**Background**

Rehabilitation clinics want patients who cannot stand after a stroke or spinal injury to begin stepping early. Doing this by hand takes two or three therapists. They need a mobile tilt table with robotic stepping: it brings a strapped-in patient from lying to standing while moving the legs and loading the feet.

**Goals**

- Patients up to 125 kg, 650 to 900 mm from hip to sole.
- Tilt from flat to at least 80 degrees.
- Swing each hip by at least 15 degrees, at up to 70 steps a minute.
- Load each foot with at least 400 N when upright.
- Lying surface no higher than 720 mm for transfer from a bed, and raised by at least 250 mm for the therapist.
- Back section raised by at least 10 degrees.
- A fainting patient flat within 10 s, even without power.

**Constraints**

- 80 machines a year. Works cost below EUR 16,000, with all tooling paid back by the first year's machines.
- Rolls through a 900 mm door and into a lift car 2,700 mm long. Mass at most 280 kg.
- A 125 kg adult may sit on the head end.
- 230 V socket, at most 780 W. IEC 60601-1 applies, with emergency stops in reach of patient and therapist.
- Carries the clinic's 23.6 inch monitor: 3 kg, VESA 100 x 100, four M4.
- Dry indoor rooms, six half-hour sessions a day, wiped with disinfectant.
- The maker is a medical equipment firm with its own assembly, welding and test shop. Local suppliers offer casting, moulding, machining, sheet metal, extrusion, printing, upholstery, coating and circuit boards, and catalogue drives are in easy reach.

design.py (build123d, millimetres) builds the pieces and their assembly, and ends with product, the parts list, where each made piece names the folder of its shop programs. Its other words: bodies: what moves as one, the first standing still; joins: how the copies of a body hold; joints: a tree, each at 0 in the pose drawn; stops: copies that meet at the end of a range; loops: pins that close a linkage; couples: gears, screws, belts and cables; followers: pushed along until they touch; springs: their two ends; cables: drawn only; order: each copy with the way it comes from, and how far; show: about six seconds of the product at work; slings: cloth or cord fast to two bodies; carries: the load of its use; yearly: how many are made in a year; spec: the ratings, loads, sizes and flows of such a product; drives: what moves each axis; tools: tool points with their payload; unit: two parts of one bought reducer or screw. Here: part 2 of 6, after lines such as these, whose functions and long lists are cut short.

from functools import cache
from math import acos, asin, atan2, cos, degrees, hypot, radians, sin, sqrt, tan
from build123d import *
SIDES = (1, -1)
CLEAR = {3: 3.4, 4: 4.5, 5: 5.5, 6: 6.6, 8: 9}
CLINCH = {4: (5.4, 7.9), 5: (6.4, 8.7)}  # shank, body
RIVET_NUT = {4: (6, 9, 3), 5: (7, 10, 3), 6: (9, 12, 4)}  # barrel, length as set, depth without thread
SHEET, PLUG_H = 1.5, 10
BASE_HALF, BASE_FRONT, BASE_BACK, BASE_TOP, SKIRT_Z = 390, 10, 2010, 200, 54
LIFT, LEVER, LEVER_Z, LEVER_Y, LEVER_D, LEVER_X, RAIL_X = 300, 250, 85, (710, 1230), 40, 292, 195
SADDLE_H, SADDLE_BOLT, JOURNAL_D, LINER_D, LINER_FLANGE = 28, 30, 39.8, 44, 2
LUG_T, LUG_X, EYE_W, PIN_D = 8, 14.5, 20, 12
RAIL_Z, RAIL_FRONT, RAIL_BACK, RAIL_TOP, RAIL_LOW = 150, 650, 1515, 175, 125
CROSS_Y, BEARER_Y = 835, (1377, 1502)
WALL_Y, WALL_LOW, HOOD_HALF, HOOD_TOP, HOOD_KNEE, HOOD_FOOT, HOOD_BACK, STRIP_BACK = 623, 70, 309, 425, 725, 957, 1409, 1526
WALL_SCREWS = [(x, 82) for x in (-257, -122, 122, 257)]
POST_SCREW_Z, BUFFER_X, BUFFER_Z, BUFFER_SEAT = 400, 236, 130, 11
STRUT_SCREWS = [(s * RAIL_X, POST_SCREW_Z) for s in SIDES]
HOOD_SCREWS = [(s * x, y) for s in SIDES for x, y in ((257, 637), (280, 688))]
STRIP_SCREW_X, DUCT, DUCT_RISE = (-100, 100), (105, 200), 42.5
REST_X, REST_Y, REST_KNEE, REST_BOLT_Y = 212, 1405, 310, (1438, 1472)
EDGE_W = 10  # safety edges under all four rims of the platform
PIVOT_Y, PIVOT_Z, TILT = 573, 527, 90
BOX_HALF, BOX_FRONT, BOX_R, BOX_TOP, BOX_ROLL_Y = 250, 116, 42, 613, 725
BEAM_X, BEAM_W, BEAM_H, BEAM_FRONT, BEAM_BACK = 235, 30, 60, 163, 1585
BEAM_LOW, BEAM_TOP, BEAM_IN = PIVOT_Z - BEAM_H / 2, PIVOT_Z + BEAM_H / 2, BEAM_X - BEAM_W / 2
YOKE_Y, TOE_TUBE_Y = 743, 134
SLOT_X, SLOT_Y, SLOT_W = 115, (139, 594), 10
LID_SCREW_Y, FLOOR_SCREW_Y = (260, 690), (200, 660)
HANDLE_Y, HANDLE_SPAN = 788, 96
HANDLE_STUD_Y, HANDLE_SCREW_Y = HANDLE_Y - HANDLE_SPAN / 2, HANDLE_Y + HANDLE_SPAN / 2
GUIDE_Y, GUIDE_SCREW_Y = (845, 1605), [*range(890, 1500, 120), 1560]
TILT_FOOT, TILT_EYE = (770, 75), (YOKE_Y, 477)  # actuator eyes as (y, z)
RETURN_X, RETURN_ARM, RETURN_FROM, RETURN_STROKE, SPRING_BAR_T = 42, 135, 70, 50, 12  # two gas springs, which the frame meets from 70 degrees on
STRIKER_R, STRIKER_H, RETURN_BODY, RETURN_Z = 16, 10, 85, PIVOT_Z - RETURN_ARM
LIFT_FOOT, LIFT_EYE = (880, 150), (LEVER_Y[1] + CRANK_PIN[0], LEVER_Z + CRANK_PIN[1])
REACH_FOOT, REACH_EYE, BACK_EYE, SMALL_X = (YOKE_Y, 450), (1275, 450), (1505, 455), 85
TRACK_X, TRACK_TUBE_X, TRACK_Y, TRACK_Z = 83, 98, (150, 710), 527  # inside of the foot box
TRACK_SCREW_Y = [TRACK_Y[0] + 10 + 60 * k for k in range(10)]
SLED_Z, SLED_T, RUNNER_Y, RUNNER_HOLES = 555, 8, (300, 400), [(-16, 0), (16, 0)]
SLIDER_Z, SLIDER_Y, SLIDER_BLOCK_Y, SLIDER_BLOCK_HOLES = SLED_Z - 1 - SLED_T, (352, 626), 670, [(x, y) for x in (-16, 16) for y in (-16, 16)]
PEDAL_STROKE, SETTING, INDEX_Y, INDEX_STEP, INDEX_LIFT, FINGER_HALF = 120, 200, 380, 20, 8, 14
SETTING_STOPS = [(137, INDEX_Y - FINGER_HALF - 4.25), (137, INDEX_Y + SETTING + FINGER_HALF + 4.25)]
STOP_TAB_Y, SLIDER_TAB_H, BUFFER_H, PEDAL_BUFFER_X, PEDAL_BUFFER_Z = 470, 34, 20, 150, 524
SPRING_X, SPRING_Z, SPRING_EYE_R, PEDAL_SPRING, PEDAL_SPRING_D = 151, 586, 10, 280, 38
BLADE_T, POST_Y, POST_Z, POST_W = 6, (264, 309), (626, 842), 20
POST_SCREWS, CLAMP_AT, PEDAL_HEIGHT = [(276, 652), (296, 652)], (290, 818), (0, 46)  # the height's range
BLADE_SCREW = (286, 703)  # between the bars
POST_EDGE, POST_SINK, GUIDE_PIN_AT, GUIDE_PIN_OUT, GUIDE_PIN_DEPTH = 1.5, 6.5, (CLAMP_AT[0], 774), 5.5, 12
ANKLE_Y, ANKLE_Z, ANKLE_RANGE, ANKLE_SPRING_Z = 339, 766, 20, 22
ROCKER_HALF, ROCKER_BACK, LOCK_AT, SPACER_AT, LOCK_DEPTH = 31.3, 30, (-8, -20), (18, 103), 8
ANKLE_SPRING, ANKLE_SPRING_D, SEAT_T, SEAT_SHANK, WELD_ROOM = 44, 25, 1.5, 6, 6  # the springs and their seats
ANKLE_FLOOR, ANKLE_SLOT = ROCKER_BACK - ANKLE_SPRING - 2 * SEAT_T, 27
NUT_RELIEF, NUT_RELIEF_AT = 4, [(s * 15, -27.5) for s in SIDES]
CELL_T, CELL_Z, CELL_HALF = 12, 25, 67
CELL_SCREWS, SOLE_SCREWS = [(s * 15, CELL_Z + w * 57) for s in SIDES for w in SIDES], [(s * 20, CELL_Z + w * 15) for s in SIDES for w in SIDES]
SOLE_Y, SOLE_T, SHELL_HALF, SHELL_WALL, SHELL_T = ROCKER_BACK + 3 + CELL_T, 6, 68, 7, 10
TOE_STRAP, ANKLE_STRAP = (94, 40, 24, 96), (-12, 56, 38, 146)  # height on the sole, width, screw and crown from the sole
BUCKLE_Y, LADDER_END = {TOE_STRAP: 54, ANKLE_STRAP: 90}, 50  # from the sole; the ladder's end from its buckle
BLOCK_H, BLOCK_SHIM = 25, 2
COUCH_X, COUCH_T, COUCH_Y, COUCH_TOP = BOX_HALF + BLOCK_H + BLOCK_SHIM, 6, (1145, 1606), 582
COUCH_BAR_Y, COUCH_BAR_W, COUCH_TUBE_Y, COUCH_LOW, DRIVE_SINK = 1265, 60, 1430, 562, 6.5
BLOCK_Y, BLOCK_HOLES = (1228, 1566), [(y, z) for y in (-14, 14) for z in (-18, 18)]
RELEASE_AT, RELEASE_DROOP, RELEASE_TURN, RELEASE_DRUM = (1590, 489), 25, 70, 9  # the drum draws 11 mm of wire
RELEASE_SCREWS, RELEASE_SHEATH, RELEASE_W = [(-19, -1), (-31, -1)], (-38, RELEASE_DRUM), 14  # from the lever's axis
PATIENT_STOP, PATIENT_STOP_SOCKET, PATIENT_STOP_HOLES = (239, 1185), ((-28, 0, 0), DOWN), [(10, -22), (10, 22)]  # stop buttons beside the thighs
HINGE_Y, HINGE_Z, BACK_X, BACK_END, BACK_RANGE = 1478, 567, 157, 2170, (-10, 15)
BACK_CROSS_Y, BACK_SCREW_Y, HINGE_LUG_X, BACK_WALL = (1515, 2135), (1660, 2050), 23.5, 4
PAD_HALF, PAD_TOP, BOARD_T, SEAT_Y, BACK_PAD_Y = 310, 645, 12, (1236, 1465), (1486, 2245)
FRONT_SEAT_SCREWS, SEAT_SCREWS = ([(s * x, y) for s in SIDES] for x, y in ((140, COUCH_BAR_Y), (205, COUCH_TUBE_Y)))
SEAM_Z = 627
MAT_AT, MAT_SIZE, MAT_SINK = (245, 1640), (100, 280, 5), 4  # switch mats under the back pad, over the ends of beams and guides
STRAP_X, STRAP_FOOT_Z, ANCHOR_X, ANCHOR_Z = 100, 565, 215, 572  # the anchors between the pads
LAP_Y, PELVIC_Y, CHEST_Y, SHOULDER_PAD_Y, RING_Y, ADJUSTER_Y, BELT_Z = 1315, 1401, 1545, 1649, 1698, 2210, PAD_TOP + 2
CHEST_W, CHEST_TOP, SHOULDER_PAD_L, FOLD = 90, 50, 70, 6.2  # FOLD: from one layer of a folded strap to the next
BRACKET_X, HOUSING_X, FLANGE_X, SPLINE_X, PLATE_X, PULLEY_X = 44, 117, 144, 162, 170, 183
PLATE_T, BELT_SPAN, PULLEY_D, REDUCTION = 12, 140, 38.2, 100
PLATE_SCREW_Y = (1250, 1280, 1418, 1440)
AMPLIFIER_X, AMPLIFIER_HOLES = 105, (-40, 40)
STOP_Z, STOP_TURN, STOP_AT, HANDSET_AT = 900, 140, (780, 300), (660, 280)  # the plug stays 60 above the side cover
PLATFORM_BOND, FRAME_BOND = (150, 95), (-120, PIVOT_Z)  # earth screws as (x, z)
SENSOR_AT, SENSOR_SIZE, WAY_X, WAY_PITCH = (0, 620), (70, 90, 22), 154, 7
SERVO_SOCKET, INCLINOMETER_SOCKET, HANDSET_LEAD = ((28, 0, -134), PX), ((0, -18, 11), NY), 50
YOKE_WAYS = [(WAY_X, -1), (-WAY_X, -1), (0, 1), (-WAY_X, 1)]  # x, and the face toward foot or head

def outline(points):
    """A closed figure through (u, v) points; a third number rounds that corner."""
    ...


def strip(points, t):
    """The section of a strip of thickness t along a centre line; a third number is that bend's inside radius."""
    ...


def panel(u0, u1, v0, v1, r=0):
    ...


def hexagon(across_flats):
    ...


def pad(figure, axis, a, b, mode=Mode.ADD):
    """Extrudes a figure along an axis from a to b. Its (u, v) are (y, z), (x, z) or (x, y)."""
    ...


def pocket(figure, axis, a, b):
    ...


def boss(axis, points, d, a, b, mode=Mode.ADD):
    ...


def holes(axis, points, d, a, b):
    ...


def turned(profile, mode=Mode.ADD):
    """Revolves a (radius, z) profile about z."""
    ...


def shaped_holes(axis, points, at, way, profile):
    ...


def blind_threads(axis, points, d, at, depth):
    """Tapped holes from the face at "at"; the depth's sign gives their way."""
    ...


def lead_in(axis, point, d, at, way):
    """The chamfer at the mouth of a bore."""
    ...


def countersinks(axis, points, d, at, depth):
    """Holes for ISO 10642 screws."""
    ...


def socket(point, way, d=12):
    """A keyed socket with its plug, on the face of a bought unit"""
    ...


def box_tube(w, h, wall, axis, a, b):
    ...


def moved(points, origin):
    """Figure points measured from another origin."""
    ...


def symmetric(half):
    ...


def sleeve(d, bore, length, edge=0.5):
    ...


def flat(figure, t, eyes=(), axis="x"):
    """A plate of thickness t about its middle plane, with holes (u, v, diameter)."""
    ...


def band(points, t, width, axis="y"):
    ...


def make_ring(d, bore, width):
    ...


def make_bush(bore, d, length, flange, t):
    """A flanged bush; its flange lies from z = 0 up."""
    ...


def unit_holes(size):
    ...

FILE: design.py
def make_saddle_pad():
    return flat(panel(-15, 15, -42, 42, 3), 12, [(0, s * SADDLE_BOLT, 8) for s in SIDES], "z")


def make_platform_rail():
    with BuildPart() as part:
        box_tube(40, RAIL_TOP - RAIL_LOW, 3, "y", 0, RAIL_BACK - RAIL_FRONT)
        holes("z", [(0, y - RAIL_FRONT) for y in REST_BOLT_Y], CLEAR[8], 0, 30)
        holes("z", [(0, y - RAIL_FRONT) for y in REST_BOLT_Y], 15, -30, 0)  # the heads pass the lower wall
    return part.part


def make_front_tube():
    with BuildPart() as part:
        box_tube(25, 80, 3, "x", 3 - HOOD_HALF, HOOD_HALF - 3)
        holes("y", moved(WALL_SCREWS, (0, RAIL_Z - 40)), RIVET_NUT[5][0], -25, 0)
        holes("y", [(s * BUFFER_X, BUFFER_Z - RAIL_Z + 40) for s in SIDES], RIVET_NUT[6][0], -25, 0)
    return part.part


def make_cross_tube():
    with BuildPart() as part:
        box_tube(60, 60, 4, "x", -RAIL_X - 20, RAIL_X + 20)
        holes("y", moved([PLATFORM_BOND], (0, RAIL_LOW - 30)), 4, 0, 60)
    return part.part


def make_bearer():
    with BuildPart() as part:
        box_tube(25, 25, 2, "x", -285, 285)
        holes("z", [(x, 0) for x in STRIP_SCREW_X], RIVET_NUT[4][0], 0, 25)
    return part.part


LEG_LENGTH = (PIVOT_Z - RAIL_TOP) * sqrt(2)
STRUT_TOP = PIVOT_Y + PIVOT_Z - 30 * sqrt(2) - (RAIL_FRONT - 12.5) - RAIL_Z


def make_leg():
    """Along y from the tilt pivot; it leans at 45 degrees."""
    with BuildPart() as part:
        box_tube(40, 60, 3, "y", -30, LEG_LENGTH + 40)
        split(bisect_by=Plane((0, LEG_LENGTH, 0), z_dir=(0, 1, -1)), keep=Keep.BOTTOM)
        holes("x", [(0, 0)], 45, -20, 20)
    return part.part


def make_leg_boss():
    return sleeve(45, 28, 40)


def make_strut():
    with BuildPart() as part:
        box_tube(40, 25, 3, "z", 0, STRUT_TOP + 20)
        split(bisect_by=Plane((0, 0, STRUT_TOP), z_dir=(0, 1, 1)), keep=Keep.BOTTOM)
        holes("y", [(0, POST_SCREW_Z - RAIL_Z)], RIVET_NUT[5][0], -25, 0)
    return part.part


def make_duct():
    with BuildPart() as part:
        box_tube(30, 25, SHEET, "y", *DUCT)
    return part.part


def lug(points, eye):
    return flat(outline(moved(points, eye)), LUG_T, [(0, 0, PIN_D + 0.1)])


def make_tilt_foot_lug():
    face, low = CROSS_Y - 30, RAIL_LOW - 60
    return lug([(753, 55, 16), (CROSS_Y + 15, 55, 3), (CROSS_Y + 15, low), (face + 2, low), (face, low + 2), (face, 92), (753, 92, 16)], TILT_FOOT)


def make_lift_lug():
    return lug([(CROSS_Y - 20, RAIL_LOW), (897, RAIL_LOW, 10), (897, 167, 16), (866, 167, 16)], LIFT_FOOT)


def make_bulkhead():
    """Origin under its front face, on the floor."""
    top = HOOD_TOP - SHEET
    with BuildPart() as part:
        pad(strip([(1, WALL_LOW), (1, top - 1, 2), (78, top - 1)], 2), "x", -HOOD_HALF, HOOD_HALF)
        pocket(panel(-RAIL_X, RAIL_X, 22, 80), "z", top - 2, top)
        for s in SIDES:
            pocket(panel(s * RAIL_X - 25, s * RAIL_X + 25, top - 12, top + 5, 2), "y", 0, 80)
            pocket(panel(s * HOOD_HALF - 16, s * HOOD_HALF + 16, BASE_TOP, top + 5), "y", 0, 80)
        holes("y", WALL_SCREWS + STRUT_SCREWS, CLEAR[5], 0, 2)
        holes("y", [(s * BUFFER_X, BUFFER_Z) for s in SIDES], CLEAR[6], 0, 2)
        holes("y", [(s * RETURN_X, RETURN_Z) for s in SIDES], 23, 0, 2)
        holes("z", moved(HOOD_SCREWS, (0, WALL_Y)), CLINCH[4][0], top - 2, top)
    return part.part


def make_buffer():
    with BuildPart() as part:
        turned([(0, -12), (3, -12), (3, 0), (20, 0), (20, BUFFER_H, 4), (5, BUFFER_H), (5, 15), (0, 15)])
    return part.part


def make_screwed_buffer():
    """Its screw bears on a steel sleeve in the rubber."""
    with BuildPart() as part:
        turned([(CLEAR[6] / 2, 0), (20, 0), (20, BUFFER_H, 4), (8, BUFFER_H, 1), (8, BUFFER_SEAT), (CLEAR[6] / 2, BUFFER_SEAT)])
    return part.part


def make_spring_bar():
    """It carries the return springs, between the struts"""
    return flat(panel(20 - RAIL_X, RAIL_X - 20, -55, 25), SPRING_BAR_T, [(s * RETURN_X, 0, 24) for s in SIDES], "y")


def striker_y(tilt):
    """How far toward the head a striker's dome reaches."""
    centre = BEAM_H / 2 + SHEET + STRIKER_H - STRIKER_R
    return PIVOT_Y - RETURN_ARM * cos(radians(tilt)) + centre * sin(radians(tilt)) + STRIKER_R


def make_return_spring():
    """The pair pushes the upright frame back with 405 N m or more; the heaviest patient holds it up with 314. Its mouth is at z = 0"""
    with BuildPart() as part:
        turned([(6.05, 0), (11, 0), (12, -1), (12, -RETURN_BODY), (0, -RETURN_BODY), (0, 10 - RETURN_BODY), (6.05, 10 - RETURN_BODY)])
        pad(hexagon(19), "z", -RETURN_BODY - 10, -RETURN_BODY)
    return part.part


def make_return_spring_rod():
    tip = WALL_Y + 2 - striker_y(RETURN_FROM)
    with BuildPart() as part:
        turned([(0, RETURN_STROKE + 10 - RETURN_BODY), (6, RETURN_STROKE + 10 - RETURN_BODY), (6, tip - 6), (10, tip - 6), (10, tip - 1), (9, tip), (0, tip)])
    return part.part


def make_striker():
    """It is screwed through the foot box's floor into the striker bar"""
    with BuildPart() as part:
        with Locations(Pos(0, 0, STRIKER_H - STRIKER_R)):
            Sphere(STRIKER_R)
        pad(hexagon(19), "z", 0, STRIKER_H, Mode.INTERSECT)
        boss("z", [(0, 0)], 6, -8, 0)
    return part.part


def make_striker_bar():
    """Between the track tubes, on the foot box's floor"""
    return flat(panel(30 - TRACK_TUBE_X, TRACK_TUBE_X - 30, -20, 20), 10, [(s * RETURN_X, 0, 6) for s in SIDES], "z")


HOOD_SLOPE = atan2(HOOD_TOP - SHEET - BASE_TOP, HOOD_FOOT - HOOD_KNEE)


def make_hood():
    high, low = HOOD_TOP - SHEET / 2, BASE_TOP + SHEET / 2
    knee = HOOD_KNEE - WALL_Y
    with BuildPart() as part:
        pad(strip([(0, high), (knee, high, SHEET), (HOOD_FOOT - WALL_Y, low, SHEET), (HOOD_BACK - WALL_Y, low)], SHEET), "x", -HOOD_HALF, HOOD_HALF)
        slope = Pos(0, knee, high) * Rot(-degrees(HOOD_SLOPE), 0, 0)
        for x, half, start, down in [(0, 30, 30, 95), (RAIL_X, 23, -1, 85), (-RAIL_X, 23, -1, 85)]:  # ways for the tilt actuator and the legs
            pocket(panel(x - half, x + half, start, knee + 10), "z", high - 20, high + 5)
            extrude(slope * panel(x - half, x + half, 0, down), amount=5, both=True, mode=Mode.SUBTRACT)
        for s in SIDES:  # cable ways
            extrude(slope * panel(s * 180 - 41, s * 180 + 41, 30, 115, 8), amount=5, both=True, mode=Mode.SUBTRACT)
        for s in SIDES:
            pocket(panel(s * REST_X - 28, s * REST_X + 28, REST_Y - 9 - WALL_Y, HOOD_BACK), "z", low - 2, low + 2)
        holes("z", moved(HOOD_SCREWS, (0, WALL_Y)), CLEAR[4], high - 2, high + 2)
    return part.part


def make_cheek(side):
    """The housing's side; the far one carries a stop button and the handset socket."""
    top, low = HOOD_TOP - SHEET, BASE_TOP + 1
    knee = HOOD_KNEE - WALL_Y - SHEET / 2 * tan(HOOD_SLOPE / 2)
    tip = knee + (top - low - 3) / tan(HOOD_SLOPE)
    with BuildPart() as part:
        pad(strip([(-side * 15, SHEET / 2), (-side * SHEET / 2, SHEET / 2, SHEET), (-side * SHEET / 2, tip)], SHEET), "z", low, top)
        pocket(outline([(0, top), (knee, top, SHEET), (tip, low + 3), (tip + 5, low + 3), (tip + 5, top + 5), (0, top + 5)]), "x", -20, 20)
        if side < 0:
            holes("x", moved([STOP_AT], (WALL_Y, 0)), 22.5, 0, SHEET)
            holes("x", moved([HANDSET_AT], (WALL_Y, 0)), 20, 0, SHEET)
    return part.part


def make_deck_strip():
    return flat(panel(-HOOD_HALF, HOOD_HALF, HOOD_BACK + 2 - BEARER_Y[1], STRIP_BACK - BEARER_Y[1], 3), 2, [(x, 0, CLEAR[4]) for x in STRIP_SCREW_X], "z")


def make_safety_edge(side):
    """It lies under the housing's side, and stops and reverses the lift on a toe or finger in the seam"""
    length = STRIP_BACK - WALL_Y
    with BuildPart() as part:
        pad(outline([(0, 0), (0, -EDGE_W, 3), (-side * EDGE_W, -EDGE_W, 3), (-side * EDGE_W, 0)]), "y", 5, length)
        pad(panel(-side * SHEET, -side * (SHEET + 2), 0, 12), "y", 5, HOOD_FOOT - WALL_Y - 25)
    return part.part


def make_cross_edge(half):
    """One lies under the bulkhead, where it passes the side covers, and one under the deck strip's rear edge"""
    with BuildPart() as part:
        pad(outline([(0, 0), (0, -EDGE_W, 3), (EDGE_W, -EDGE_W, 3), (EDGE_W, 0)]), "x", -half, half)
    return part.part


REST_TOP, REST_TIP = BEAM_LOW - 3, 1160


def make_rest():
    rise = REST_TOP - 5 - REST_KNEE
    return band(moved([(REST_Y, RAIL_TOP + 10), (REST_Y, REST_KNEE, 225), (REST_Y - rise, REST_TOP - 5, 25), (REST_TIP, REST_TOP - 5)], (REST_Y, RAIL_TOP + 10)), 10, 45, "x")


def make_rest_foot():
    return flat(panel(-27, 22.5, -7, 79, 2), 10, [(RAIL_X - REST_X, y - REST_Y, 8) for y in REST_BOLT_Y], "z")


def make_rest_pad():
    return flat(panel(-10, 10, -25, 25, 3), 3, axis="z")


# ---------------------------------------------------------------- tilting frame and foot box

def make_beam(side):
    """Origin at the tilt pivot."""
    with BuildPart() as part:
        box_tube(BEAM_W, BEAM_H, 3, "y", BEAM_FRONT - PIVOT_Y, BEAM_BACK - PIVOT_Y)
        holes("x", [(0, 0)], 45, -BEAM_W, BEAM_W)
        holes("x", [(y - PIVOT_Y, 0) for y in (HANDLE_STUD_Y, *GUIDE_SCREW_Y)], RIVET_NUT[5][0], 0, side * BEAM_W)
        holes("z", [(0, y - PIVOT_Y) for y in LID_SCREW_Y], CLEAR[5], 0, BEAM_H)
        holes("z", [(0, y - PIVOT_Y) for y in LID_SCREW_Y], 12, -BEAM_H, 0)  # the heads pass the far wall
        holes("x", [(HANDLE_SCREW_Y - PIVOT_Y, 0)], CLEAR[5], 0, side * BEAM_W)
        holes("x", [(HANDLE_SCREW_Y - PIVOT_Y, 0)], 12, -side * BEAM_W, 0)
    return part.part


def make_pivot_boss():
    with BuildPart() as part:
        turned([(13, 0.5), (22, 0.5), (22.5, 1), (22.5, BEAM_W - 0.5), (22, BEAM_W), (18.5, BEAM_W), (18, BEAM_W - 0.5), (18, BEAM_W - 8), (13, BEAM_W - 8), (12.515, BEAM_W - 8.5), (12.515, 1)])
    return part.part


def make_pivot_cap():
    with BuildPart() as part:
        turned([(0, 0), (16, 0), (16, -7), (17, -7), (18.02, -5), (17, -5), (17, -4), (18.02, -2), (17, -2), (17, 0), (23, 0), (23, 1), (22, 2), (0, 2)])
    return part.part


def make_tube_plug(w, h, wall):
    """A ribbed plug for a tube; its head lies from y = 0 outward."""
    plan = lambda inset, r: panel(inset - w / 2, w / 2 - inset, inset - h / 2, h / 2 - inset, r)
    with BuildPart() as part:
        pad(plan(0, wall + 1), "y", 0, 3)
        pad(plan(wall + 1.5, 1), "y", -12, 0)
        for y in (-3, -7, -11):
            pad(plan(wall - 0.02, 1.5), "y", y, y + 1)
        pocket(plan(wall + 3.5, 1), "y", -12, 0)
    return part.part


def box_wrap(t, back):
    x, y = BOX_HALF - t / 2, t / 2
    return strip([(-x, back - BOX_FRONT), (-x, y, BOX_R - t), (x, y, BOX_R - t), (x, back - BOX_FRONT)], t)


def make_bow():
    with BuildPart() as part:
        pad(box_wrap(3, BEAM_FRONT), "z", 0, BEAM_H)
    return part.part


def make_toe_tube():
    with BuildPart() as part:
        box_tube(30, 30, 2, "x", -205, 205)
    return part.part


def make_yoke():
    with BuildPart() as part:
        box_tube(50, BEAM_H, 4, "x", -BEAM_IN, BEAM_IN)
        holes("z", [(s * 20, 0) for s in SIDES], 4, 0, BEAM_H)
        for x, face in YOKE_WAYS:  # cable ways
            holes("y", [(x, 0)], 35, 0, 50 * face)
        holes("y", moved([FRAME_BOND], (0, PIVOT_Z)), 4, 0, 50)
    return part.part


def make_tail_bar():
    """It ties the beams' ends from below, and bows back a finger's width clear of the raised back's levers"""
    x = BEAM_X + 5
    return flat(outline(symmetric([(x - 80, 13, 20), (x - 40, -20, 20), (x, -20, 3), (x, 20, 3), (x - 25, 20, 20), (x - 60, 48, 20)])), 12, axis="z")


def make_track_tube(side):
    """It carries the pedal rail."""
    x = lambda u: side * (u - TRACK_TUBE_X)
    with BuildPart() as part:
        box_tube(60, 30, 5, "y", TOE_TUBE_Y + 15 - INDEX_Y, YOKE_Y - 25 - INDEX_Y)
        holes("z", [(x(TRACK_X), y - INDEX_Y) for y in TRACK_SCREW_Y], 5, 0, 30)
        holes("z", [(0, y - INDEX_Y) for y in FLOOR_SCREW_Y], 4, -30, 0)
        if side > 0:  # cable way
            holes("x", [(SENSOR_AT[1] - INDEX_Y, 0)], 16, -30, 30)
    return part.part


def make_tilt_lug():
    return lug([(YOKE_Y - 20, BEAM_LOW), (YOKE_Y - 16, 461, 15), (YOKE_Y + 16, 461, 15), (YOKE_Y + 20, BEAM_LOW)], TILT_EYE)


def make_reach_lug():
    return lug([(YOKE_Y - 20, BEAM_LOW), (YOKE_Y - 15, 435, 14), (YOKE_Y + 15, 435, 14), (YOKE_Y + 20, BEAM_LOW)], REACH_FOOT)


def make_floor():
    half = [(212, 122, 20), (212, 470, 5), (135, 470, 5), (135, YOKE_Y - 27, 5)]
    eyes = [(s * TRACK_TUBE_X, y, CLEAR[4]) for s in SIDES for y in FLOOR_SCREW_Y] + [(SENSOR_AT[0] + u, SENSOR_AT[1] + v, CLEAR[4]) for u, v in unit_holes(SENSOR_SIZE)]
    eyes += [(s * RETURN_X, PIVOT_Y - RETURN_ARM, CLEAR[6]) for s in SIDES]
    return flat(outline(moved(symmetric(half), (0, PIVOT_Y))), SHEET, moved(eyes, (0, PIVOT_Y)), "z")


LID_H, LID_T = BOX_TOP - BEAM_TOP, 2


def make_lid():
    knee, high = BOX_ROLL_Y - BOX_FRONT + LID_H - LID_T / 2, LID_H - LID_T / 2
    with BuildPart() as part:
        pad(strip([(0, high), (knee, high, LID_H - LID_T - 3), (knee, 0)], LID_T), "x", -BOX_HALF, BOX_HALF)
        pad(outline([(-BOX_HALF, 0, BOX_R), (BOX_HALF, 0, BOX_R), (BOX_HALF, knee + 9), (-BOX_HALF, knee + 9)]), "z", 0, LID_H, Mode.INTERSECT)
        for s in SIDES:
            pocket(panel(s * SLOT_X - SLOT_W / 2, s * SLOT_X + SLOT_W / 2, SLOT_Y[0] - BOX_FRONT, SLOT_Y[1] - BOX_FRONT, SLOT_W / 2), "z", high - 2, LID_H)
    return part.part


def make_lid_skirt():
    back, top = BOX_ROLL_Y + LID_H - LID_T, LID_H - LID_T
    with BuildPart() as part:
        pad(box_wrap(SHEET, back), "z", 0, top)
        pad(outline([(0, 0), (back - BOX_FRONT, 0), (back - BOX_FRONT, top, top - 3), (0, top)]), "x", -BOX_HALF, BOX_HALF, Mode.INTERSECT)
    return part.part


def make_lid_tab():
    half = BOX_HALF - SHEET - BEAM_X
    return flat(panel(-half, half, -15, 15), 6, [(0, 0, 5)], "z")


def make_handle():
    """It stands out along +x. It is spun onto the beam by its front stud, then screwed from inside at the rear."""
    end, inner = HANDLE_SPAN / 2 + 8, HANDLE_SPAN / 2 - 7
    with BuildPart() as part:
        pad(outline([(0, -end), (30, -end, 22), (30, end, 22), (0, end), (0, inner), (23, inner, 15), (23, -inner, 15), (0, -inner)]), "z", -10, 10)
        blind_threads("x", [(s * HANDLE_SPAN / 2, 0) for s in SIDES], 5, 0, 10)
    return part.part


def make_guide():
    with BuildPart() as part:
        pad(outline([(0, -23), (18, -23), (18, -15), (5, -15), (5, 15), (18, 15), (18, 23), (0, 23)]), "y", 0, GUIDE_Y[1] - GUIDE_Y[0])
        holes("x", [(y - GUIDE_Y[0], 0) for y in GUIDE_SCREW_Y], CLEAR[5], 0, 5)
        for s in SIDES:  # end stop screws
            boss("x", [(7, s * 10)], 7, 5, 12)
            pocket(Pos(7, s * 10) * hexagon(3), "x", 9.5, 12)
    return part.part


def make_guide_block():
    with BuildPart() as part:
        pad(panel(-34, 34, -23, 23, 2), "x", 18.1, BLOCK_H)
        pad(panel(-34, 34, -14.95, 14.95, 14), "x", 9, 18.1)
        holes("x", BLOCK_HOLES, 5, 18.1, BLOCK_H)
    return part.part


def make_block_shim():
    """One of 1 to 4 mm is picked for each block at fitting, to suit the two welded frames"""
    return flat(panel(-34, 34, -24, 24, 2), BLOCK_SHIM, [(*p, CLEAR[5]) for p in BLOCK_HOLES])


def make_sensor_box(size, screws, sockets, d):
    with BuildPart() as part:
        pad(panel(-size[0] / 2, size[0] / 2, -size[1] / 2, size[1] / 2, 3), "z", 0, size[2])
        holes("z", screws, 4, 0, 8)
        for point, way in sockets.values():
            socket(point, way, d)
    return part.part


def make_inclinometer():
    with BuildPart() as part:
        pad(panel(-26, 26, -18, 18, 4), "z", 0, 3)
        pad(panel(-14, 14, -18, 18, 3), "z", 3, 20)
        socket(*INCLINOMETER_SOCKET, 10)
        holes("z", [(s * 20, 0) for s in SIDES], CLEAR[4], 0, 3)
    return part.part


# ---------------------------------------------------------------- pedals

def make_track():
    with BuildPart() as part:
        pad(outline([(-10, 0), (10, 0), (10, 6), (8, 8), (8, 10), (10, 12), (10, 15.5), (-10, 15.5), (-10, 12), (-8, 10), (-8, 8), (-10, 6)]), "y", 0, TRACK_Y[1] - TRACK_Y[0])
        screws = [(0, y - TRACK_Y[0]) for y in TRACK_SCREW_Y]
        holes("z", screws, 6, 0, 7)
        holes("z", screws, 9.5, 7, 16)
    return part.part


def make_runner(length, screws):
    top = SLED_Z - TRACK_Z
    half = [(21, top), (21, 6), (10.05, 6), (8.05, 8), (8.05, 10), (10.05, 12), (10.05, 15.55)]
    with BuildPart() as part:
        pad(outline(symmetric(half)), "y", -length / 2, length / 2)
        holes("z", screws, 5, top - 8, top)
    return part.part


CARRIAGE_SCREWS = [(TRACK_X + u, y) for y in RUNNER_Y for u, _ in RUNNER_HOLES]
SLIDER_SCREWS = [(TRACK_X + u, SLIDER_BLOCK_Y + v) for u, v in SLIDER_BLOCK_HOLES]


def sled_plate(figure, eyes):
    """A plate of the right pedal's carriage or slider, about the index pin."""
    return flat(outline(moved(figure, (SLOT_X, INDEX_Y))), SLED_T, moved(eyes, (SLOT_X, INDEX_Y)), "z")


def make_carriage():
    """It carries the post and the index plunger; its finger runs between the slider's two setting stops."""
    front, back = INDEX_Y - FINGER_HALF, INDEX_Y + FINGER_HALF
    figure = [(58, 252, 4), (131, 252, 4), (131, front, 1), (141, front), (141, back), (131, back, 1), (131, 412, 4), (58, 412, 4)]
    return sled_plate(figure, [(*p, CLEAR[5]) for p in CARRIAGE_SCREWS] + [(SLOT_X, INDEX_Y, 16)])


def make_slider():
    """The sprung bar of index holes. It runs 1 mm under the carriage, so that the index pin works in shear."""
    front, back = SLIDER_Y
    index = [(SLOT_X, INDEX_Y + y, 8.2) for y in range(0, SETTING + 1, INDEX_STEP)]
    return sled_plate([(107, front, 4), (168, front, 4), (168, back, 4), (107, back)], index + [(*p, 5) for p in SETTING_STOPS])


def make_slider_head():
    front = SLIDER_Y[1] + SLED_T
    return sled_plate([(58, front, 4), (142, front), (142, 660, 10), (112, 700, 6), (58, 700, 4)], [(*p, CLEAR[5]) for p in SLIDER_SCREWS])


def make_slider_tab():
    """One joins the slider to its head, and one runs between the buffers."""
    return flat(panel(-18, 18, -SLIDER_TAB_H, 0), SLED_T, axis="y")


def make_buffer_lug():
    side = TRACK_TUBE_X + 30
    figure = [(side, 500), (170, 500, 10), (170, 543, 10), (110, 543, 4), (110, TRACK_Z), (side, TRACK_Z)]
    return flat(outline(moved(figure, (PEDAL_BUFFER_X, PEDAL_BUFFER_Z))), SLED_T, [(0, 0, 6)], "y")


def make_spring_lug(foot):
    """A pedal spring hooks into its eye, and pulls toward +y."""
    r, low = SPRING_EYE_R, foot - SPRING_Z
    return flat(outline([(0, low), (0, -r, 2), (r, -r, r - 3), (r, r, r), (-r, r, r), (-r - 14, low)]), 6, [(0, 0, 7)])


def make_pedal_spring():
    # It pulls with 140 N on its stop and 700 N at full stroke, which is half the heaviest patient and the pedal. Pedal setting and leg length set how far
    # the stretched leg draws it, and so the load on the foot. The hooks are not drawn
    return make_ring(PEDAL_SPRING_D, PEDAL_SPRING_D - 10, PEDAL_SPRING)


def make_index_body():
    with BuildPart() as part:
        boss("z", [(0, 0)], 16, 0, 46)
        pad(hexagon(19), "z", SLED_T, SLED_T + 10)
        holes("z", [(0, 0)], 8.1, 0, 46)
    return part.part


def make_index_pin():
    top = BOX_TOP + 16 - SLED_Z
    with BuildPart() as part:
        turned([(0, -INDEX_LIFT), (3.2, -INDEX_LIFT), (4, 1 - INDEX_LIFT), (4, top), (0, top)])
    return part.part


def make_index_knob():
    with BuildPart() as part:
        turned([(3.98, 0), (7, 0), (7, 19), (6, 20), (0, 20), (0, 14), (3.98, 14)])
        boss("x", [(0, 12)], 6, 5, 30)
    return part.part


def make_index_grip():
    with BuildPart() as part:
        turned([(2.98, 0), (6, 0), (7.5, 34, 4), (0, 35), (0, 21), (2.98, 21)])
    return part.part


def make_blade(side):
    foot, front, back, top = SLED_Z + SLED_T, POST_Y[0] + 2, POST_Y[1] - 3, BLADE_SCREW[1] + 12
    figure = [(front - 12, foot), (355, foot), (355, foot + 8), (back, BOX_TOP - 8, 5), (back, top, 3), (front, top, 3), (front, BOX_TOP - 8, 5), (front - 12, foot + 8)]
    origin = (POST_Y[0], foot)
    with BuildPart() as part:
        pad(outline(moved(figure, origin)), "x", -BLADE_T / 2, BLADE_T / 2)
        holes("x", moved(POST_SCREWS, origin), CLEAR[6], -BLADE_T, BLADE_T)
        countersinks("x", moved([BLADE_SCREW], origin), 6, -side * BLADE_T / 2, side * BLADE_T)
    return part.part


def make_post_bar(side=0):
    """The outer bars, which have a side, are tapped. The inner one is worked from both faces, and serves both posts."""
    origin = (POST_Y[0], POST_Z[0])
    figure = [origin, (POST_Y[1], POST_Z[0]), (POST_Y[1], POST_Z[1] - 14), (POST_Y[1] - 12, POST_Z[1]), (POST_Y[0], POST_Z[1])]
    with BuildPart() as part:
        pad(outline(moved(figure, origin)), "x", -POST_W / 2, POST_W / 2)
        chamfer([edge for edge in part.edges() if edge.center().X * (side or edge.center().X) > 1], POST_EDGE)
        holes("x", moved(POST_SCREWS, origin), 6 if side else CLEAR[6], -POST_W, POST_W)
        holes("x", moved([CLAMP_AT], origin), 8 if side else CLEAR[8], -POST_W, POST_W)
        if side:
            blind_threads("x", moved([BLADE_SCREW], origin), 6, -side * POST_W / 2, side * 12)
            shaped_holes("x", moved([GUIDE_PIN_AT], origin), -side * POST_W / 2, side, [(0, 0), (3.99, 0), (3.99, GUIDE_PIN_DEPTH), (0, GUIDE_PIN_DEPTH + 2.3)])
        else:
            for s in SIDES:
                holes("x", moved(POST_SCREWS, origin), 11, s * POST_W / 2, s * (POST_W / 2 - POST_SINK))
    return part.part


def make_clamp_lever():
    """Its hub stands on z = 0, the stud points down and the handle along x."""
    with BuildPart() as part:
        turned([(0, -50), (4, -50), (4, 0), (9, 0), (11, 10), (11, 30, 4), (0, 32)])
        pad(outline([(0, 14), (85, 30, 2), (85, 38, 2), (0, 29)]), "y", -6.5, 6.5)
    return part.part


def make_tongue():
    """Clamped between the post's bars. Its slot sets the pedal's height, and runs on the clamp's stud and the guide pin, so that it can't turn.
    It stands out behind the bars, which leaves room for the fillet weld to the ankle block."""
    front, back, low, top = POST_Y[0] + 4, POST_Y[1], GUIDE_PIN_AT[1] - 4 - PEDAL_HEIGHT[1], CLAMP_AT[1] + 4 - PEDAL_HEIGHT[0]
    origin, half = (ANKLE_Y, ANKLE_Z), 4.15
    with BuildPart() as part:
        pad(outline(moved([(front, low - 7, 4), (back + WELD_ROOM, low - 7, 4), (back + WELD_ROOM, 802), (back, 808, 4), (back - 12, 840), (front, 840, 4)], origin)), "x", -BLADE_T / 2, BLADE_T / 2)
        pocket(Pos(-ANKLE_Y, -ANKLE_Z) * panel(CLAMP_AT[0] - half, CLAMP_AT[0] + half, low, top, half), "x", -BLADE_T, BLADE_T)
    return part.part


def make_ankle_block():
    """A fork, whose slot lets the springs lean. The rocker lands on its rear edges at the ends of its swing."""
    front, face = POST_Y[1] + WELD_ROOM - ANKLE_Y, 19
    half = (ROCKER_BACK - face * cos(radians(ANKLE_RANGE))) / sin(radians(ANKLE_RANGE))
    with BuildPart() as part:
        pad(panel(front, face, -half, half), "x", -25, 25)
        pocket(panel(ANKLE_FLOOR, face, -half, half), "x", -ANKLE_SLOT / 2, ANKLE_SLOT / 2)
        holes("x", [(0, 0)], 16, -25, 25)
        for s in SIDES:
            lead_in("x", (0, 0), 16, s * 25, -s)
            holes("x", [LOCK_AT], 8.2, s * 25, s * (25 - LOCK_DEPTH))
        holes("y", [(0, s * ANKLE_SPRING_Z) for s in SIDES], SEAT_SHANK, front, ANKLE_FLOOR)
        holes("y", NUT_RELIEF_AT, 11, face - NUT_RELIEF, face)  # room for the load cell's lower nuts
    return part.part


def make_ankle_bush():
    """Pressed in; its flange is shut in between block and rocker."""
    return make_bush(PIN_D + 0.1, 16.09, 17, 20, 6)


def make_ankle_spring():
    # 116 N/mm, 51 free. The pair centres the foot with 2.2 N m a degree, and holds half the heaviest patient's weight on the load cell at 10 degrees.
    return make_ring(ANKLE_SPRING_D, 12.5, ANKLE_SPRING)


def make_spring_seat():
    """It is pressed into ankle block or rocker at z = 0, and holds one end of an ankle spring"""
    shank = SEAT_SHANK / 2 + 0.02
    with BuildPart() as part:
        turned([(0, -2.8), (shank - 0.4, -2.8), (shank, -2.4), (shank, 0), (11.5, 0), (11.5, SEAT_T), (6, SEAT_T), (6, SEAT_T + 2), (4.5, SEAT_T + 5), (0, SEAT_T + 5)])
    return part.part


def make_rocker():
    x, y, low = ROCKER_HALF + 1.5, ROCKER_BACK + 1.5, CELL_Z - CELL_HALF
    with BuildPart() as part:
        pad(strip([(-x, -22), (-x, y, 3), (x, y, 3), (x, -22)], 3), "z", low, 118)
        pad(outline([(40, low), (40, 118), (6, 118, 10), (-22, 20, 20), (-22, low, 18)]), "x", -40, 40, Mode.INTERSECT)
        holes("x", [(0, 0)], PIN_D + 0.1, -40, 40)
        holes("x", [LOCK_AT], 16.5, -40, 40)
        holes("x", [SPACER_AT], 8.4, -40, 40)
        holes("y", CELL_SCREWS, CLINCH[5][0], 0, 40)
        holes("y", [(0, s * ANKLE_SPRING_Z) for s in SIDES], SEAT_SHANK, 0, 40)
    return part.part


def make_rocker_web():
    """It closes the rocker's front, and is rolled over the spacer bolt."""
    return band([(-10.5, 46), (9.5, 116, 16), (ROCKER_BACK - 3, 116)], 2, 2 * ROCKER_HALF, "x")


def make_lock_plunger():
    with BuildPart() as part:
        turned([(0, -8.6), (4, -8.6), (4, -8), (8, -8), (8, 26), (0, 26)])
        pad(hexagon(19), "z", 0, 7)
    return part.part


def make_plunger_knob():
    with BuildPart() as part:
        turned([(0, 0), (7, 0), (8, 8), (13, 11, 2), (13, 21, 4), (0, 23)])
    return part.part


def make_load_cell():
    """A beam that lies on the rocker with its two ends and carries the binding on its middle."""
    with BuildPart() as part:
        pad(panel(-30, 30, CELL_Z - CELL_HALF, CELL_Z + CELL_HALF, 5), "y", 0, CELL_T)
        pocket(panel(-31, 31, CELL_Z - CELL_HALF + 20, CELL_Z + CELL_HALF - 20), "y", 0, 1)
        for w in SIDES:
            pocket(panel(-31, 31, *sorted((CELL_Z + w * 30, CELL_Z + w * CELL_HALF))), "y", CELL_T - 1, CELL_T)
        holes("y", CELL_SCREWS, CLEAR[5], 0, CELL_T)
        holes("y", CELL_SCREWS, 9.5, 5.5, CELL_T)
        holes("y", SOLE_SCREWS, 6, 0, CELL_T)
    return part.part


def shell_plan(inset):
    half = SHELL_HALF - inset
    return outline([(-half, 180), (-half, -45, 40), (-half + 14, -108 + inset, 48 - inset), (half - 14, -108 + inset, 48 - inset), (half, -45, 40), (half, 180)])

def make_binding():
    """A moulded snowboard binding without its highback: sole plate, toe ramp, side walls and heel loop. The sole's back is y = 0 and the toe points along +x."""
    half = SHELL_HALF - SHELL_WALL
    with BuildPart() as part:
        pad(shell_plan(0), "y", 0, 90)
        pocket(shell_plan(SHELL_WALL), "y", 0, 90)
        pad(outline([(0, -52), (0, 132, 6), (22, 126, 8), (36, 96, 20), (30, 55, 40), (54, -5, 40), (72, -60, 40), (88, -112), (62, -112), (44, -68, 30), (22, -58, 20)]), "x", -70, 70, Mode.INTERSECT)
        pad(outline([(-half, -52), (-30, -60, 40), (30, -60, 40), (half, -52), (half, 142, 12), (24, 162, 60), (-24, 162, 60), (-half, 142, 12)]), "y", 0, SHELL_T)
        pocket(outline([(-1, 140), (7, 164), (-1, 164)]), "x", -70, 70)
        for x, z in ((-39, 133), (-13, 137), (13, 137), (39, 133)):
            pocket(panel(x - 9, x + 9, z - 4.5, z + 4.5, 3), "y", 0, SHELL_T)
        pocket(panel(-3, 3, 106, 122, 2.9), "y", 0, SHELL_T)
        for s in SIDES:
            pocket(panel(s * 52 - 4, s * 52 + 4, 88, 116, 3.9), "y", 0, SHELL_T)
            pocket(panel(s * 52 - 4, s * 52 + 4, 22, 66, 3.9), "y", 0, SHELL_T)
            for z in (-44, -30, -16, -2):
                pocket(panel(s * 44 - 11, s * 44 + 11, z, z + 8, 2), "y", 0, 3)
        pocket(outline([(12, -36, 4), (24, -34, 4), (22, 14, 3), (12, 22, 3)]), "x", -70, 70)
        holes("x", [(screw, z) for z, _, screw, _ in (TOE_STRAP, ANKLE_STRAP)], 7, -70, 70)
        holes("x", [(54, -40), (54, -51)], 5, -70, 70)
        pocket(outline([(50, -64, 2), (64, -64, 2), (68, -80, 2), (58, -80, 2)]), "x", -70, 70)
        pocket(Pos(0, CELL_Z) * (Sketch([Face(Wire.make_circle(44))]) - Sketch([Face(Wire.make_circle(42))])), "y", 0, 1)  # seam of the centre disc
        for s in SIDES:
            for z in (64, 76):
                pocket(outline([(s * 33, z), (s * 45, z + 5), (s * 45, z + 12), (s * 33, z + 7)]), "y", 0, 3)
            for a in (-52, -36, -20, -4, 12):  # between the ribs round the disc
                pocket(Pos(0, CELL_Z) * Rot(0, 0, 90 - s * (90 - a)) * panel(36, 41, -4, 4, 1), "y", 0, 2)
        pocket(outline([(28, -44, 1), (38, -42, 1), (30, -28, 1)]), "x", -70, 70)
        holes("y", SOLE_SCREWS, CLEAR[6], 0, SHELL_T)
    with BuildPart() as lengthwise:
        add(part.part, rotation=(0, 90, 0))
    return lengthwise.part


def make_sole():
    return flat(outline([(-54, -48, 20), (54, -48, 20), (54, 138, 25), (-54, 138, 25)]), SOLE_T, [(0, CELL_Z, 77)], "y")


def make_sole_clamp():
    """It spreads the four screws' load over the plastic, flush with the foam sole"""
    with BuildPart() as part:
        boss("y", [(0, CELL_Z)], 76, 0, SOLE_T)
        countersinks("y", SOLE_SCREWS, 6, SOLE_T, -SOLE_T)
    return part.part


def make_foot_strap(strap):
    """It is screwed to the binding at -x, and carries the buckle on its free end."""
    _, width, screw, crown = strap
    x = SHELL_HALF - SHELL_WALL - 2
    with BuildPart() as part:
        pad(strip([(-x, screw - 12), (-x, crown, 46), (x, crown, 46), (x, BUCKLE_Y[strap] - 16)], 4), "z", -width / 2, width / 2)
        holes("x", [(screw, 0)], 7, -70, 0)
    return part.part


def make_ladder(strap):
    """It is screwed to the binding's outer wall at the origin, and runs along y through the buckle; z = 0 is its back."""
    buckle = BUCKLE_Y[strap] - strap[2]
    with BuildPart() as part:
        pad(panel(-10, 10, -10, buckle + LADDER_END, 8), "z", 0, 2)
        for y in range(10, buckle + LADDER_END - 10, 5):
            pad(outline([(y, 2), (y + 4, 2), (y, 2.8)]), "x", -8, 8)
        holes("z", [(0, 0)], CLEAR[5], 0, 2)
    return part.part


def make_ratchet_buckle():
    """It lies on z = 0 along y."""
    with BuildPart() as part:
        pad(panel(-14, 14, -16, 16, 3), "z", 0, 3)
        pad(outline([(-15, 3), (-13, 15, 3), (4, 17, 3), (22, 12, 1), (21, 9), (8, 10), (12, 3)]), "x", -13, 13)
        pocket(panel(-10.5, 10.5, 2.5, 10), "y", -16, 22)
        pocket(panel(-8, 8, -6, -2), "z", 9, 18)
        pocket(panel(-8, 8, 8, 12), "z", 11, 18)
    return part.part


# ---------------------------------------------------------------- couch

def make_couch_side():
    front, back = COUCH_Y
    (y, z), origin, low = RELEASE_AT, (front, PIVOT_Z), RELEASE_AT[1] - 8
    slot = [(y - 4.2, low), (y - 4.2, z + 4.2, 4.2), (y + 4.2, z + 4.2, 4.2), (y + 4.2, low)]  # the release lever's shaft slides up into it
    figure = [(front, BEAM_LOW, 2), (y - 54, BEAM_LOW, 10), (y - 38, low, 10), *slot, (back, low, 8), (back, 548, 3), (HINGE_Y - 10, COUCH_TOP, 20), (front, COUCH_TOP, 2)]
    eyes = [(block + u, PIVOT_Z + v, CLEAR[5]) for block in BLOCK_Y for u, v in BLOCK_HOLES] + [(y + u, z + v, 4) for u, v in RELEASE_SCREWS]
    return flat(outline(moved(figure, origin)), COUCH_T, moved(eyes, origin))


def make_release_housing():
    """It lies behind the couch's side, from x = 0 inward. It holds the lever's drum and the end of the cable's sheath"""
    with BuildPart() as part:
        boss("x", [(0, 0)], 2 * RELEASE_DRUM + 6, -RELEASE_W, 0)
        pad(panel(RELEASE_SHEATH[0], 0, -7, RELEASE_DRUM + 3, 2), "x", -5, 0)
        pad(panel(RELEASE_SHEATH[0], 0, RELEASE_DRUM - 4, RELEASE_DRUM + 3), "x", -RELEASE_W, 0)
        holes("x", [(0, 0)], 2 * RELEASE_DRUM + 0.4, 3.8 - RELEASE_W, -1.8)
        holes("x", [(0, 0)], 8.1, -2, 0)
        holes("x", RELEASE_SCREWS, CLEAR[4], -5, 0)
        with BuildSketch(Plane.YZ.offset(-RELEASE_W)):  # the slot for the drum's stop pin
            with BuildLine(mode=Mode.PRIVATE) as path:
                CenterArc((0, 0), 6, -RELEASE_DROOP, -RELEASE_TURN)
            SlotArc(path.edges()[0], 3.1)
        extrude(amount=4, mode=Mode.SUBTRACT)
    return part.part


def make_release_lever():
    """Hub and handle stand on z = 0, outside the couch's side; shaft and drum lie under it."""
    near, far = -COUCH_T - 2, 4 - COUCH_T - RELEASE_W
    with BuildPart() as part:
        turned([(0, far), (RELEASE_DRUM, far), (RELEASE_DRUM, near), (4, near), (4, 0.5), (7, 0.5), (7, 7), (6, 8), (0, 8)])
        pad(outline([(0, -5), (66, -4, 3), (66, 4, 3), (0, 5)]), "z", 2, 7)
        boss("z", [(6, 0)], 3, far - 3, far)
    return part.part


def make_nose():
    """It carries a stop button for the patient."""
    with BuildPart() as part:
        pad(strip([(1, COUCH_LOW - 2 - COUCH_TOP), (1, -1, 2), (COUCH_BAR_Y - COUCH_BAR_W / 2 - COUCH_Y[0], -1)], 2), "x", -28, 28)
        holes("z", [(0, PATIENT_STOP[1] + v - COUCH_Y[0]) for _, v in PATIENT_STOP_HOLES], CLEAR[4], -2, 0)
    return part.part


def make_patient_stop():
    """A flat housing with its mushroom button, lower than the pads' top; x points outward."""
    with BuildPart() as part:
        pad(panel(-35, 35, -33, 33, 6), "z", 0, 36)
        boss("z", [(12, 0)], 28, 36, 45)
        boss("z", [(12, 0)], 40, 45, 58)
        holes("z", PATIENT_STOP_HOLES, 4, 0, 8)
        socket(*PATIENT_STOP_SOCKET, 10)
    return part.part


def drive_screws(y):
    """The screws that hang the thigh drives from the couch's bar or tube at y, as (x, y)."""
    return [(s * (PLATE_X + PLATE_T / 2), v) for s in SIDES for v in PLATE_SCREW_Y if abs(v - y) < 25]


AMPLIFIER_SCREWS = [(s * AMPLIFIER_X + u, COUCH_TUBE_Y) for s in SIDES for u in AMPLIFIER_HOLES]


def make_couch_bar():
    """Solid, as the back actuator twists it with 1,070 N m when someone sits on the very edge of the head end."""
    with BuildPart() as part:
        pad(panel(-COUCH_BAR_W / 2, COUCH_BAR_W / 2, -10, 10), "x", -COUCH_X, COUCH_X)
        holes("z", moved(drive_screws(COUCH_BAR_Y) + FRONT_SEAT_SCREWS, (0, COUCH_BAR_Y)), CLEAR[6], -10, 10)
        holes("z", moved(drive_screws(COUCH_BAR_Y), (0, COUCH_BAR_Y)), 11, 10 - DRIVE_SINK, 10)
    return part.part


def make_couch_tube():
    """Each screw clamps one wall; its head passes the other."""
    with BuildPart() as part:
        box_tube(50, 20, 3, "x", -COUCH_X, COUCH_X)
        for points, d, wall in [(drive_screws(COUCH_TUBE_Y), 6, -10), (SEAT_SCREWS, 6, 10), (AMPLIFIER_SCREWS, 4, -10)]:
            holes("z", moved(points, (0, COUCH_TUBE_Y)), CLEAR[d], 0, wall)
            holes("z", moved(points, (0, COUCH_TUBE_Y)), 2 * d, 0, -wall)
    return part.part


def make_hanger():
    return lug([(COUCH_BAR_Y - 25, COUCH_LOW), (1254, 536, 20), (1260, 435, 14), (1290, 435, 14), (COUCH_BAR_Y + 26, COUCH_LOW)], REACH_EYE)


def make_hinge_lug():
    face = COUCH_TUBE_Y + 25
    return lug([(face, 554), (HINGE_Y + 13, 554, 13), (HINGE_Y + 13, 580, 13), (face, 580)], (HINGE_Y, HINGE_Z))


def make_back_tube():
    with BuildPart() as part:
        box_tube(30, 30, BACK_WALL, "y", -12, BACK_END - HINGE_Y)
        holes("x", [(0, 0)], 14, -15, 15)
        holes("z", [(0, y - HINGE_Y) for y in BACK_SCREW_Y], CLEAR[6], 0, 15)
        holes("z", [(0, y - HINGE_Y) for y in BACK_SCREW_Y], 12, -15, 0)  # the heads pass the lower wall
    return part.part


def make_back_cross_tube(anchors=False):
    with BuildPart() as part:
        box_tube(30, 30, BACK_WALL, "x", 15 - BACK_X, BACK_X - 15)
        if anchors:
            holes("y", moved(STRAP_FOOT_SCREWS, (0, HINGE_Z)), RIVET_NUT[6][0], -15, 0)
    return part.part


def make_back_lever():
    """It is welded under and behind the cross tube."""
    y, low = BACK_CROSS_Y[0], HINGE_Z - 15
    return lug([(y - 15, low), (1490, 440, 14), (1520, 440, 14), (y + 33, low, 20), (y + 23, low + 25, 3), (y + 15, low + 25), (y + 15, low)], BACK_EYE)


def pad_plan(seat, inset):
    half, length = PAD_HALF - inset, (SEAT_Y[1] - SEAT_Y[0] if seat else BACK_PAD_Y[1] - BACK_PAD_Y[0]) - inset
    if seat:
        return panel(-half, half, inset, length, 25 - inset)
    slant = 0.4 * inset
    right = [(half, inset, 25 - inset), (half, length + inset - 135 - slant, 80 - inset), (175 - slant, length, 80 - inset)]
    return outline(symmetric(right))


BACK_SCREWS = [(s * BACK_X, y) for s in SIDES for y in BACK_SCREW_Y]
STRAP_SCREW_Y, STRAP_SCREW_X = BACK_PAD_Y[1] - 30, (-13, 13)
STRAP_SCREWS = [(s * STRAP_X + x, STRAP_SCREW_Y) for s in SIDES for x in STRAP_SCREW_X]
STRAP_FOOT_SCREWS = [(s * STRAP_X + x, STRAP_FOOT_Z) for s in SIDES for x in STRAP_SCREW_X]
ANCHOR_SCREWS = [(s * ANCHOR_X + x, ANCHOR_Z) for s in SIDES for x in STRAP_SCREW_X]


def mat_plan(margin):
    w, length, _ = MAT_SIZE
    return panel(-w / 2 - margin, w / 2 + margin, -length / 2 - margin, length / 2 + margin, 6 + margin)


def make_switch_mat():
    """It stops and reverses back and leg length on a finger between the pad and the frame"""
    return flat(mat_plan(0), MAT_SIZE[2], axis="z")


def make_pad_board(seat):
    origin = (0, SEAT_Y[0] if seat else BACK_PAD_Y[0])
    nuts = moved(FRONT_SEAT_SCREWS + SEAT_SCREWS if seat else BACK_SCREWS + STRAP_SCREWS, origin)
    with BuildPart() as part:
        pad(pad_plan(seat, 1), "z", 0, BOARD_T)
        holes("z", nuts, 7.5, 0, BOARD_T)
        holes("z", nuts, 20, BOARD_T - 1.5, BOARD_T)
        for s in () if seat else SIDES:
            pocket(Pos(s * MAT_AT[0], MAT_AT[1] - origin[1]) * mat_plan(0.5), "z", 0, MAT_SINK)
    return part.part


def cushion(seat, inset, low):
    with BuildPart() as part:
        pad(pad_plan(seat, inset), "z", low, PAD_TOP - COUCH_TOP - inset)
        fillet(part.faces().sort_by(Axis.Z)[-1].edges(), 13 - inset)
    return part.part


def make_pad_foam(seat):
    return cushion(seat, 1, BOARD_T)


def make_pad_cover(seat):
    with BuildPart() as part:
        add(cushion(seat, 0, 0))
        add(cushion(seat, 1, -1), mode=Mode.SUBTRACT)
        pocket(pad_plan(seat, -1) - pad_plan(seat, 0.4), "z", SEAM_Z - COUCH_TOP, SEAM_Z + 2 - COUCH_TOP)  # the seam between top and sides
    return part.part


# ---------------------------------------------------------------- harness, lying on the pads
# It is cut for a patient of 125 kg, and the spare length lies folded or rolled up
# Lap belt, leg loops and shoulder straps shut by buckles; pelvic and chest belts by 200 mm of hook and loop; the cuff straps by hook and loop too

def folds(z, rise, *ends):
    """A strap that is laid to and fro from the height z: it turns at each of the ends, and goes on one layer up or down."""
    return [(u, z + (k + j) * rise * FOLD, 2) for k, u in enumerate(ends) for j in (0, 1)]


def make_pelvic_belt():
    """For hips of up to 1350 mm."""
    with BuildPart() as part:
        pad(strip([(-110, 58.5), (160, 58.5, 4), (160, 46, 4), (-60, 46, 80), (-195, 56, 20), (-232, 2, 14), (232, 2, 14), (212, 41.5, 14), (-180, 41.5)], 4), "y", -55, 55)
        holes("z", [(185, y) for y in (-35, 0)], 8, 30, 50)  # eyelets
    return part.part


def make_lap_belt():
    """1000 mm of it cross the hips, from one anchor strap to the other."""
    return band([(50, 25), (222, 25, 7), (232, 1, 6), *folds(1, 1, -232, 20), (-232, 1 + 2 * FOLD, 4), (-232, 25, 4), (49, 25)], 2, 50)


def make_belt_tail():
    return band([(0, 1), (-30, 1, 15), (-82, 60)], 2, 38)


def make_chest_belt():
    """For a chest of up to 1300 mm. It runs under the two back straps, which hold it to the pad, and slides along them to the patient's armpits."""
    top = CHEST_TOP - 2
    return band([(165, top), (-195, top, 18), (-210, 2, 16), (195, 2, 14), (185, top - 4.5, 16), (-182, top - 4.5, 4), (-182, top - 17, 4), (178, top - 17)], 4, CHEST_W)


def make_leg_loop():
    """For a thigh of up to 850 mm. It is sewn to the pelvic belt in line with the hip strap, and lies rolled up round its buckle; the patient's weight hangs in it"""
    return band([(70, 32.5), (-90, 32.5, 14), (-90, 1, 14), (90, 1, 12), (90, 30, 12), (-87.5, 30, 11.5), (-87.5, 3.5, 11.5), (87, 3.5, 9), (87, 27.5, 9), (-84, 27.5, 8), (-84, 7.5, 8), (30, 7.5)], 2, 50)


def make_shoulder_pad():
    """A sleeve on the shoulder strap."""
    return band([(0.5, 39), (-37, 39, 10), (-37, 2, 10), (37, 2, 10), (37, 39, 10), (1.5, 39)], 4, SHOULDER_PAD_L)


def make_back_strap():
    """It runs taut round the back pad and over the chest belt's back, and is clamped at both ends."""
    front, end, low = BACK_PAD_Y[0] - 1 - CHEST_Y, BACK_PAD_Y[1] + 1 - CHEST_Y, COUCH_TOP - 1 - PAD_TOP
    tube, foot = BACK_CROSS_Y[0] - 16 - CHEST_Y, STRAP_FOOT_Z - PAD_TOP
    with BuildPart() as part:
        pad(strip([(tube, foot - 12), (tube, low, 2), (front, low, 2), (front, 5, 13), (CHEST_W / 2 + 4, 5, 10), (CHEST_W / 2 + 18, 1, 10), (end, 1, 13), (end, low, 2), (end - 50, low)], 2), "x", -25, 25)
        holes("z", [(x, STRAP_SCREW_Y - CHEST_Y) for x in STRAP_SCREW_X], CLEAR[6], low - 1, low + 1)
        holes("y", [(x, foot) for x in STRAP_SCREW_X], CLEAR[6], tube - 1, tube + 1)
    return part.part


def make_shoulder_strap():
    """It goes on from the hip strap up the back to its ring, where it is bar-tacked; 570 mm more go over the shoulder to the buckle on the chest belt's front."""
    near, far = SHOULDER_PAD_Y - SHOULDER_PAD_L / 2 - 8, RING_Y - 8
    laid = folds(7, 1, RING_Y + 3, near, far, near, far)
    return band(moved([(CHEST_Y - 5, 7), *laid, (near + 4, laid[-1][1], 3), (near - 10, CHEST_TOP + 3, 3), (CHEST_Y - 30, CHEST_TOP + 3)], (CHEST_Y, 0)), 2, 50, "x")
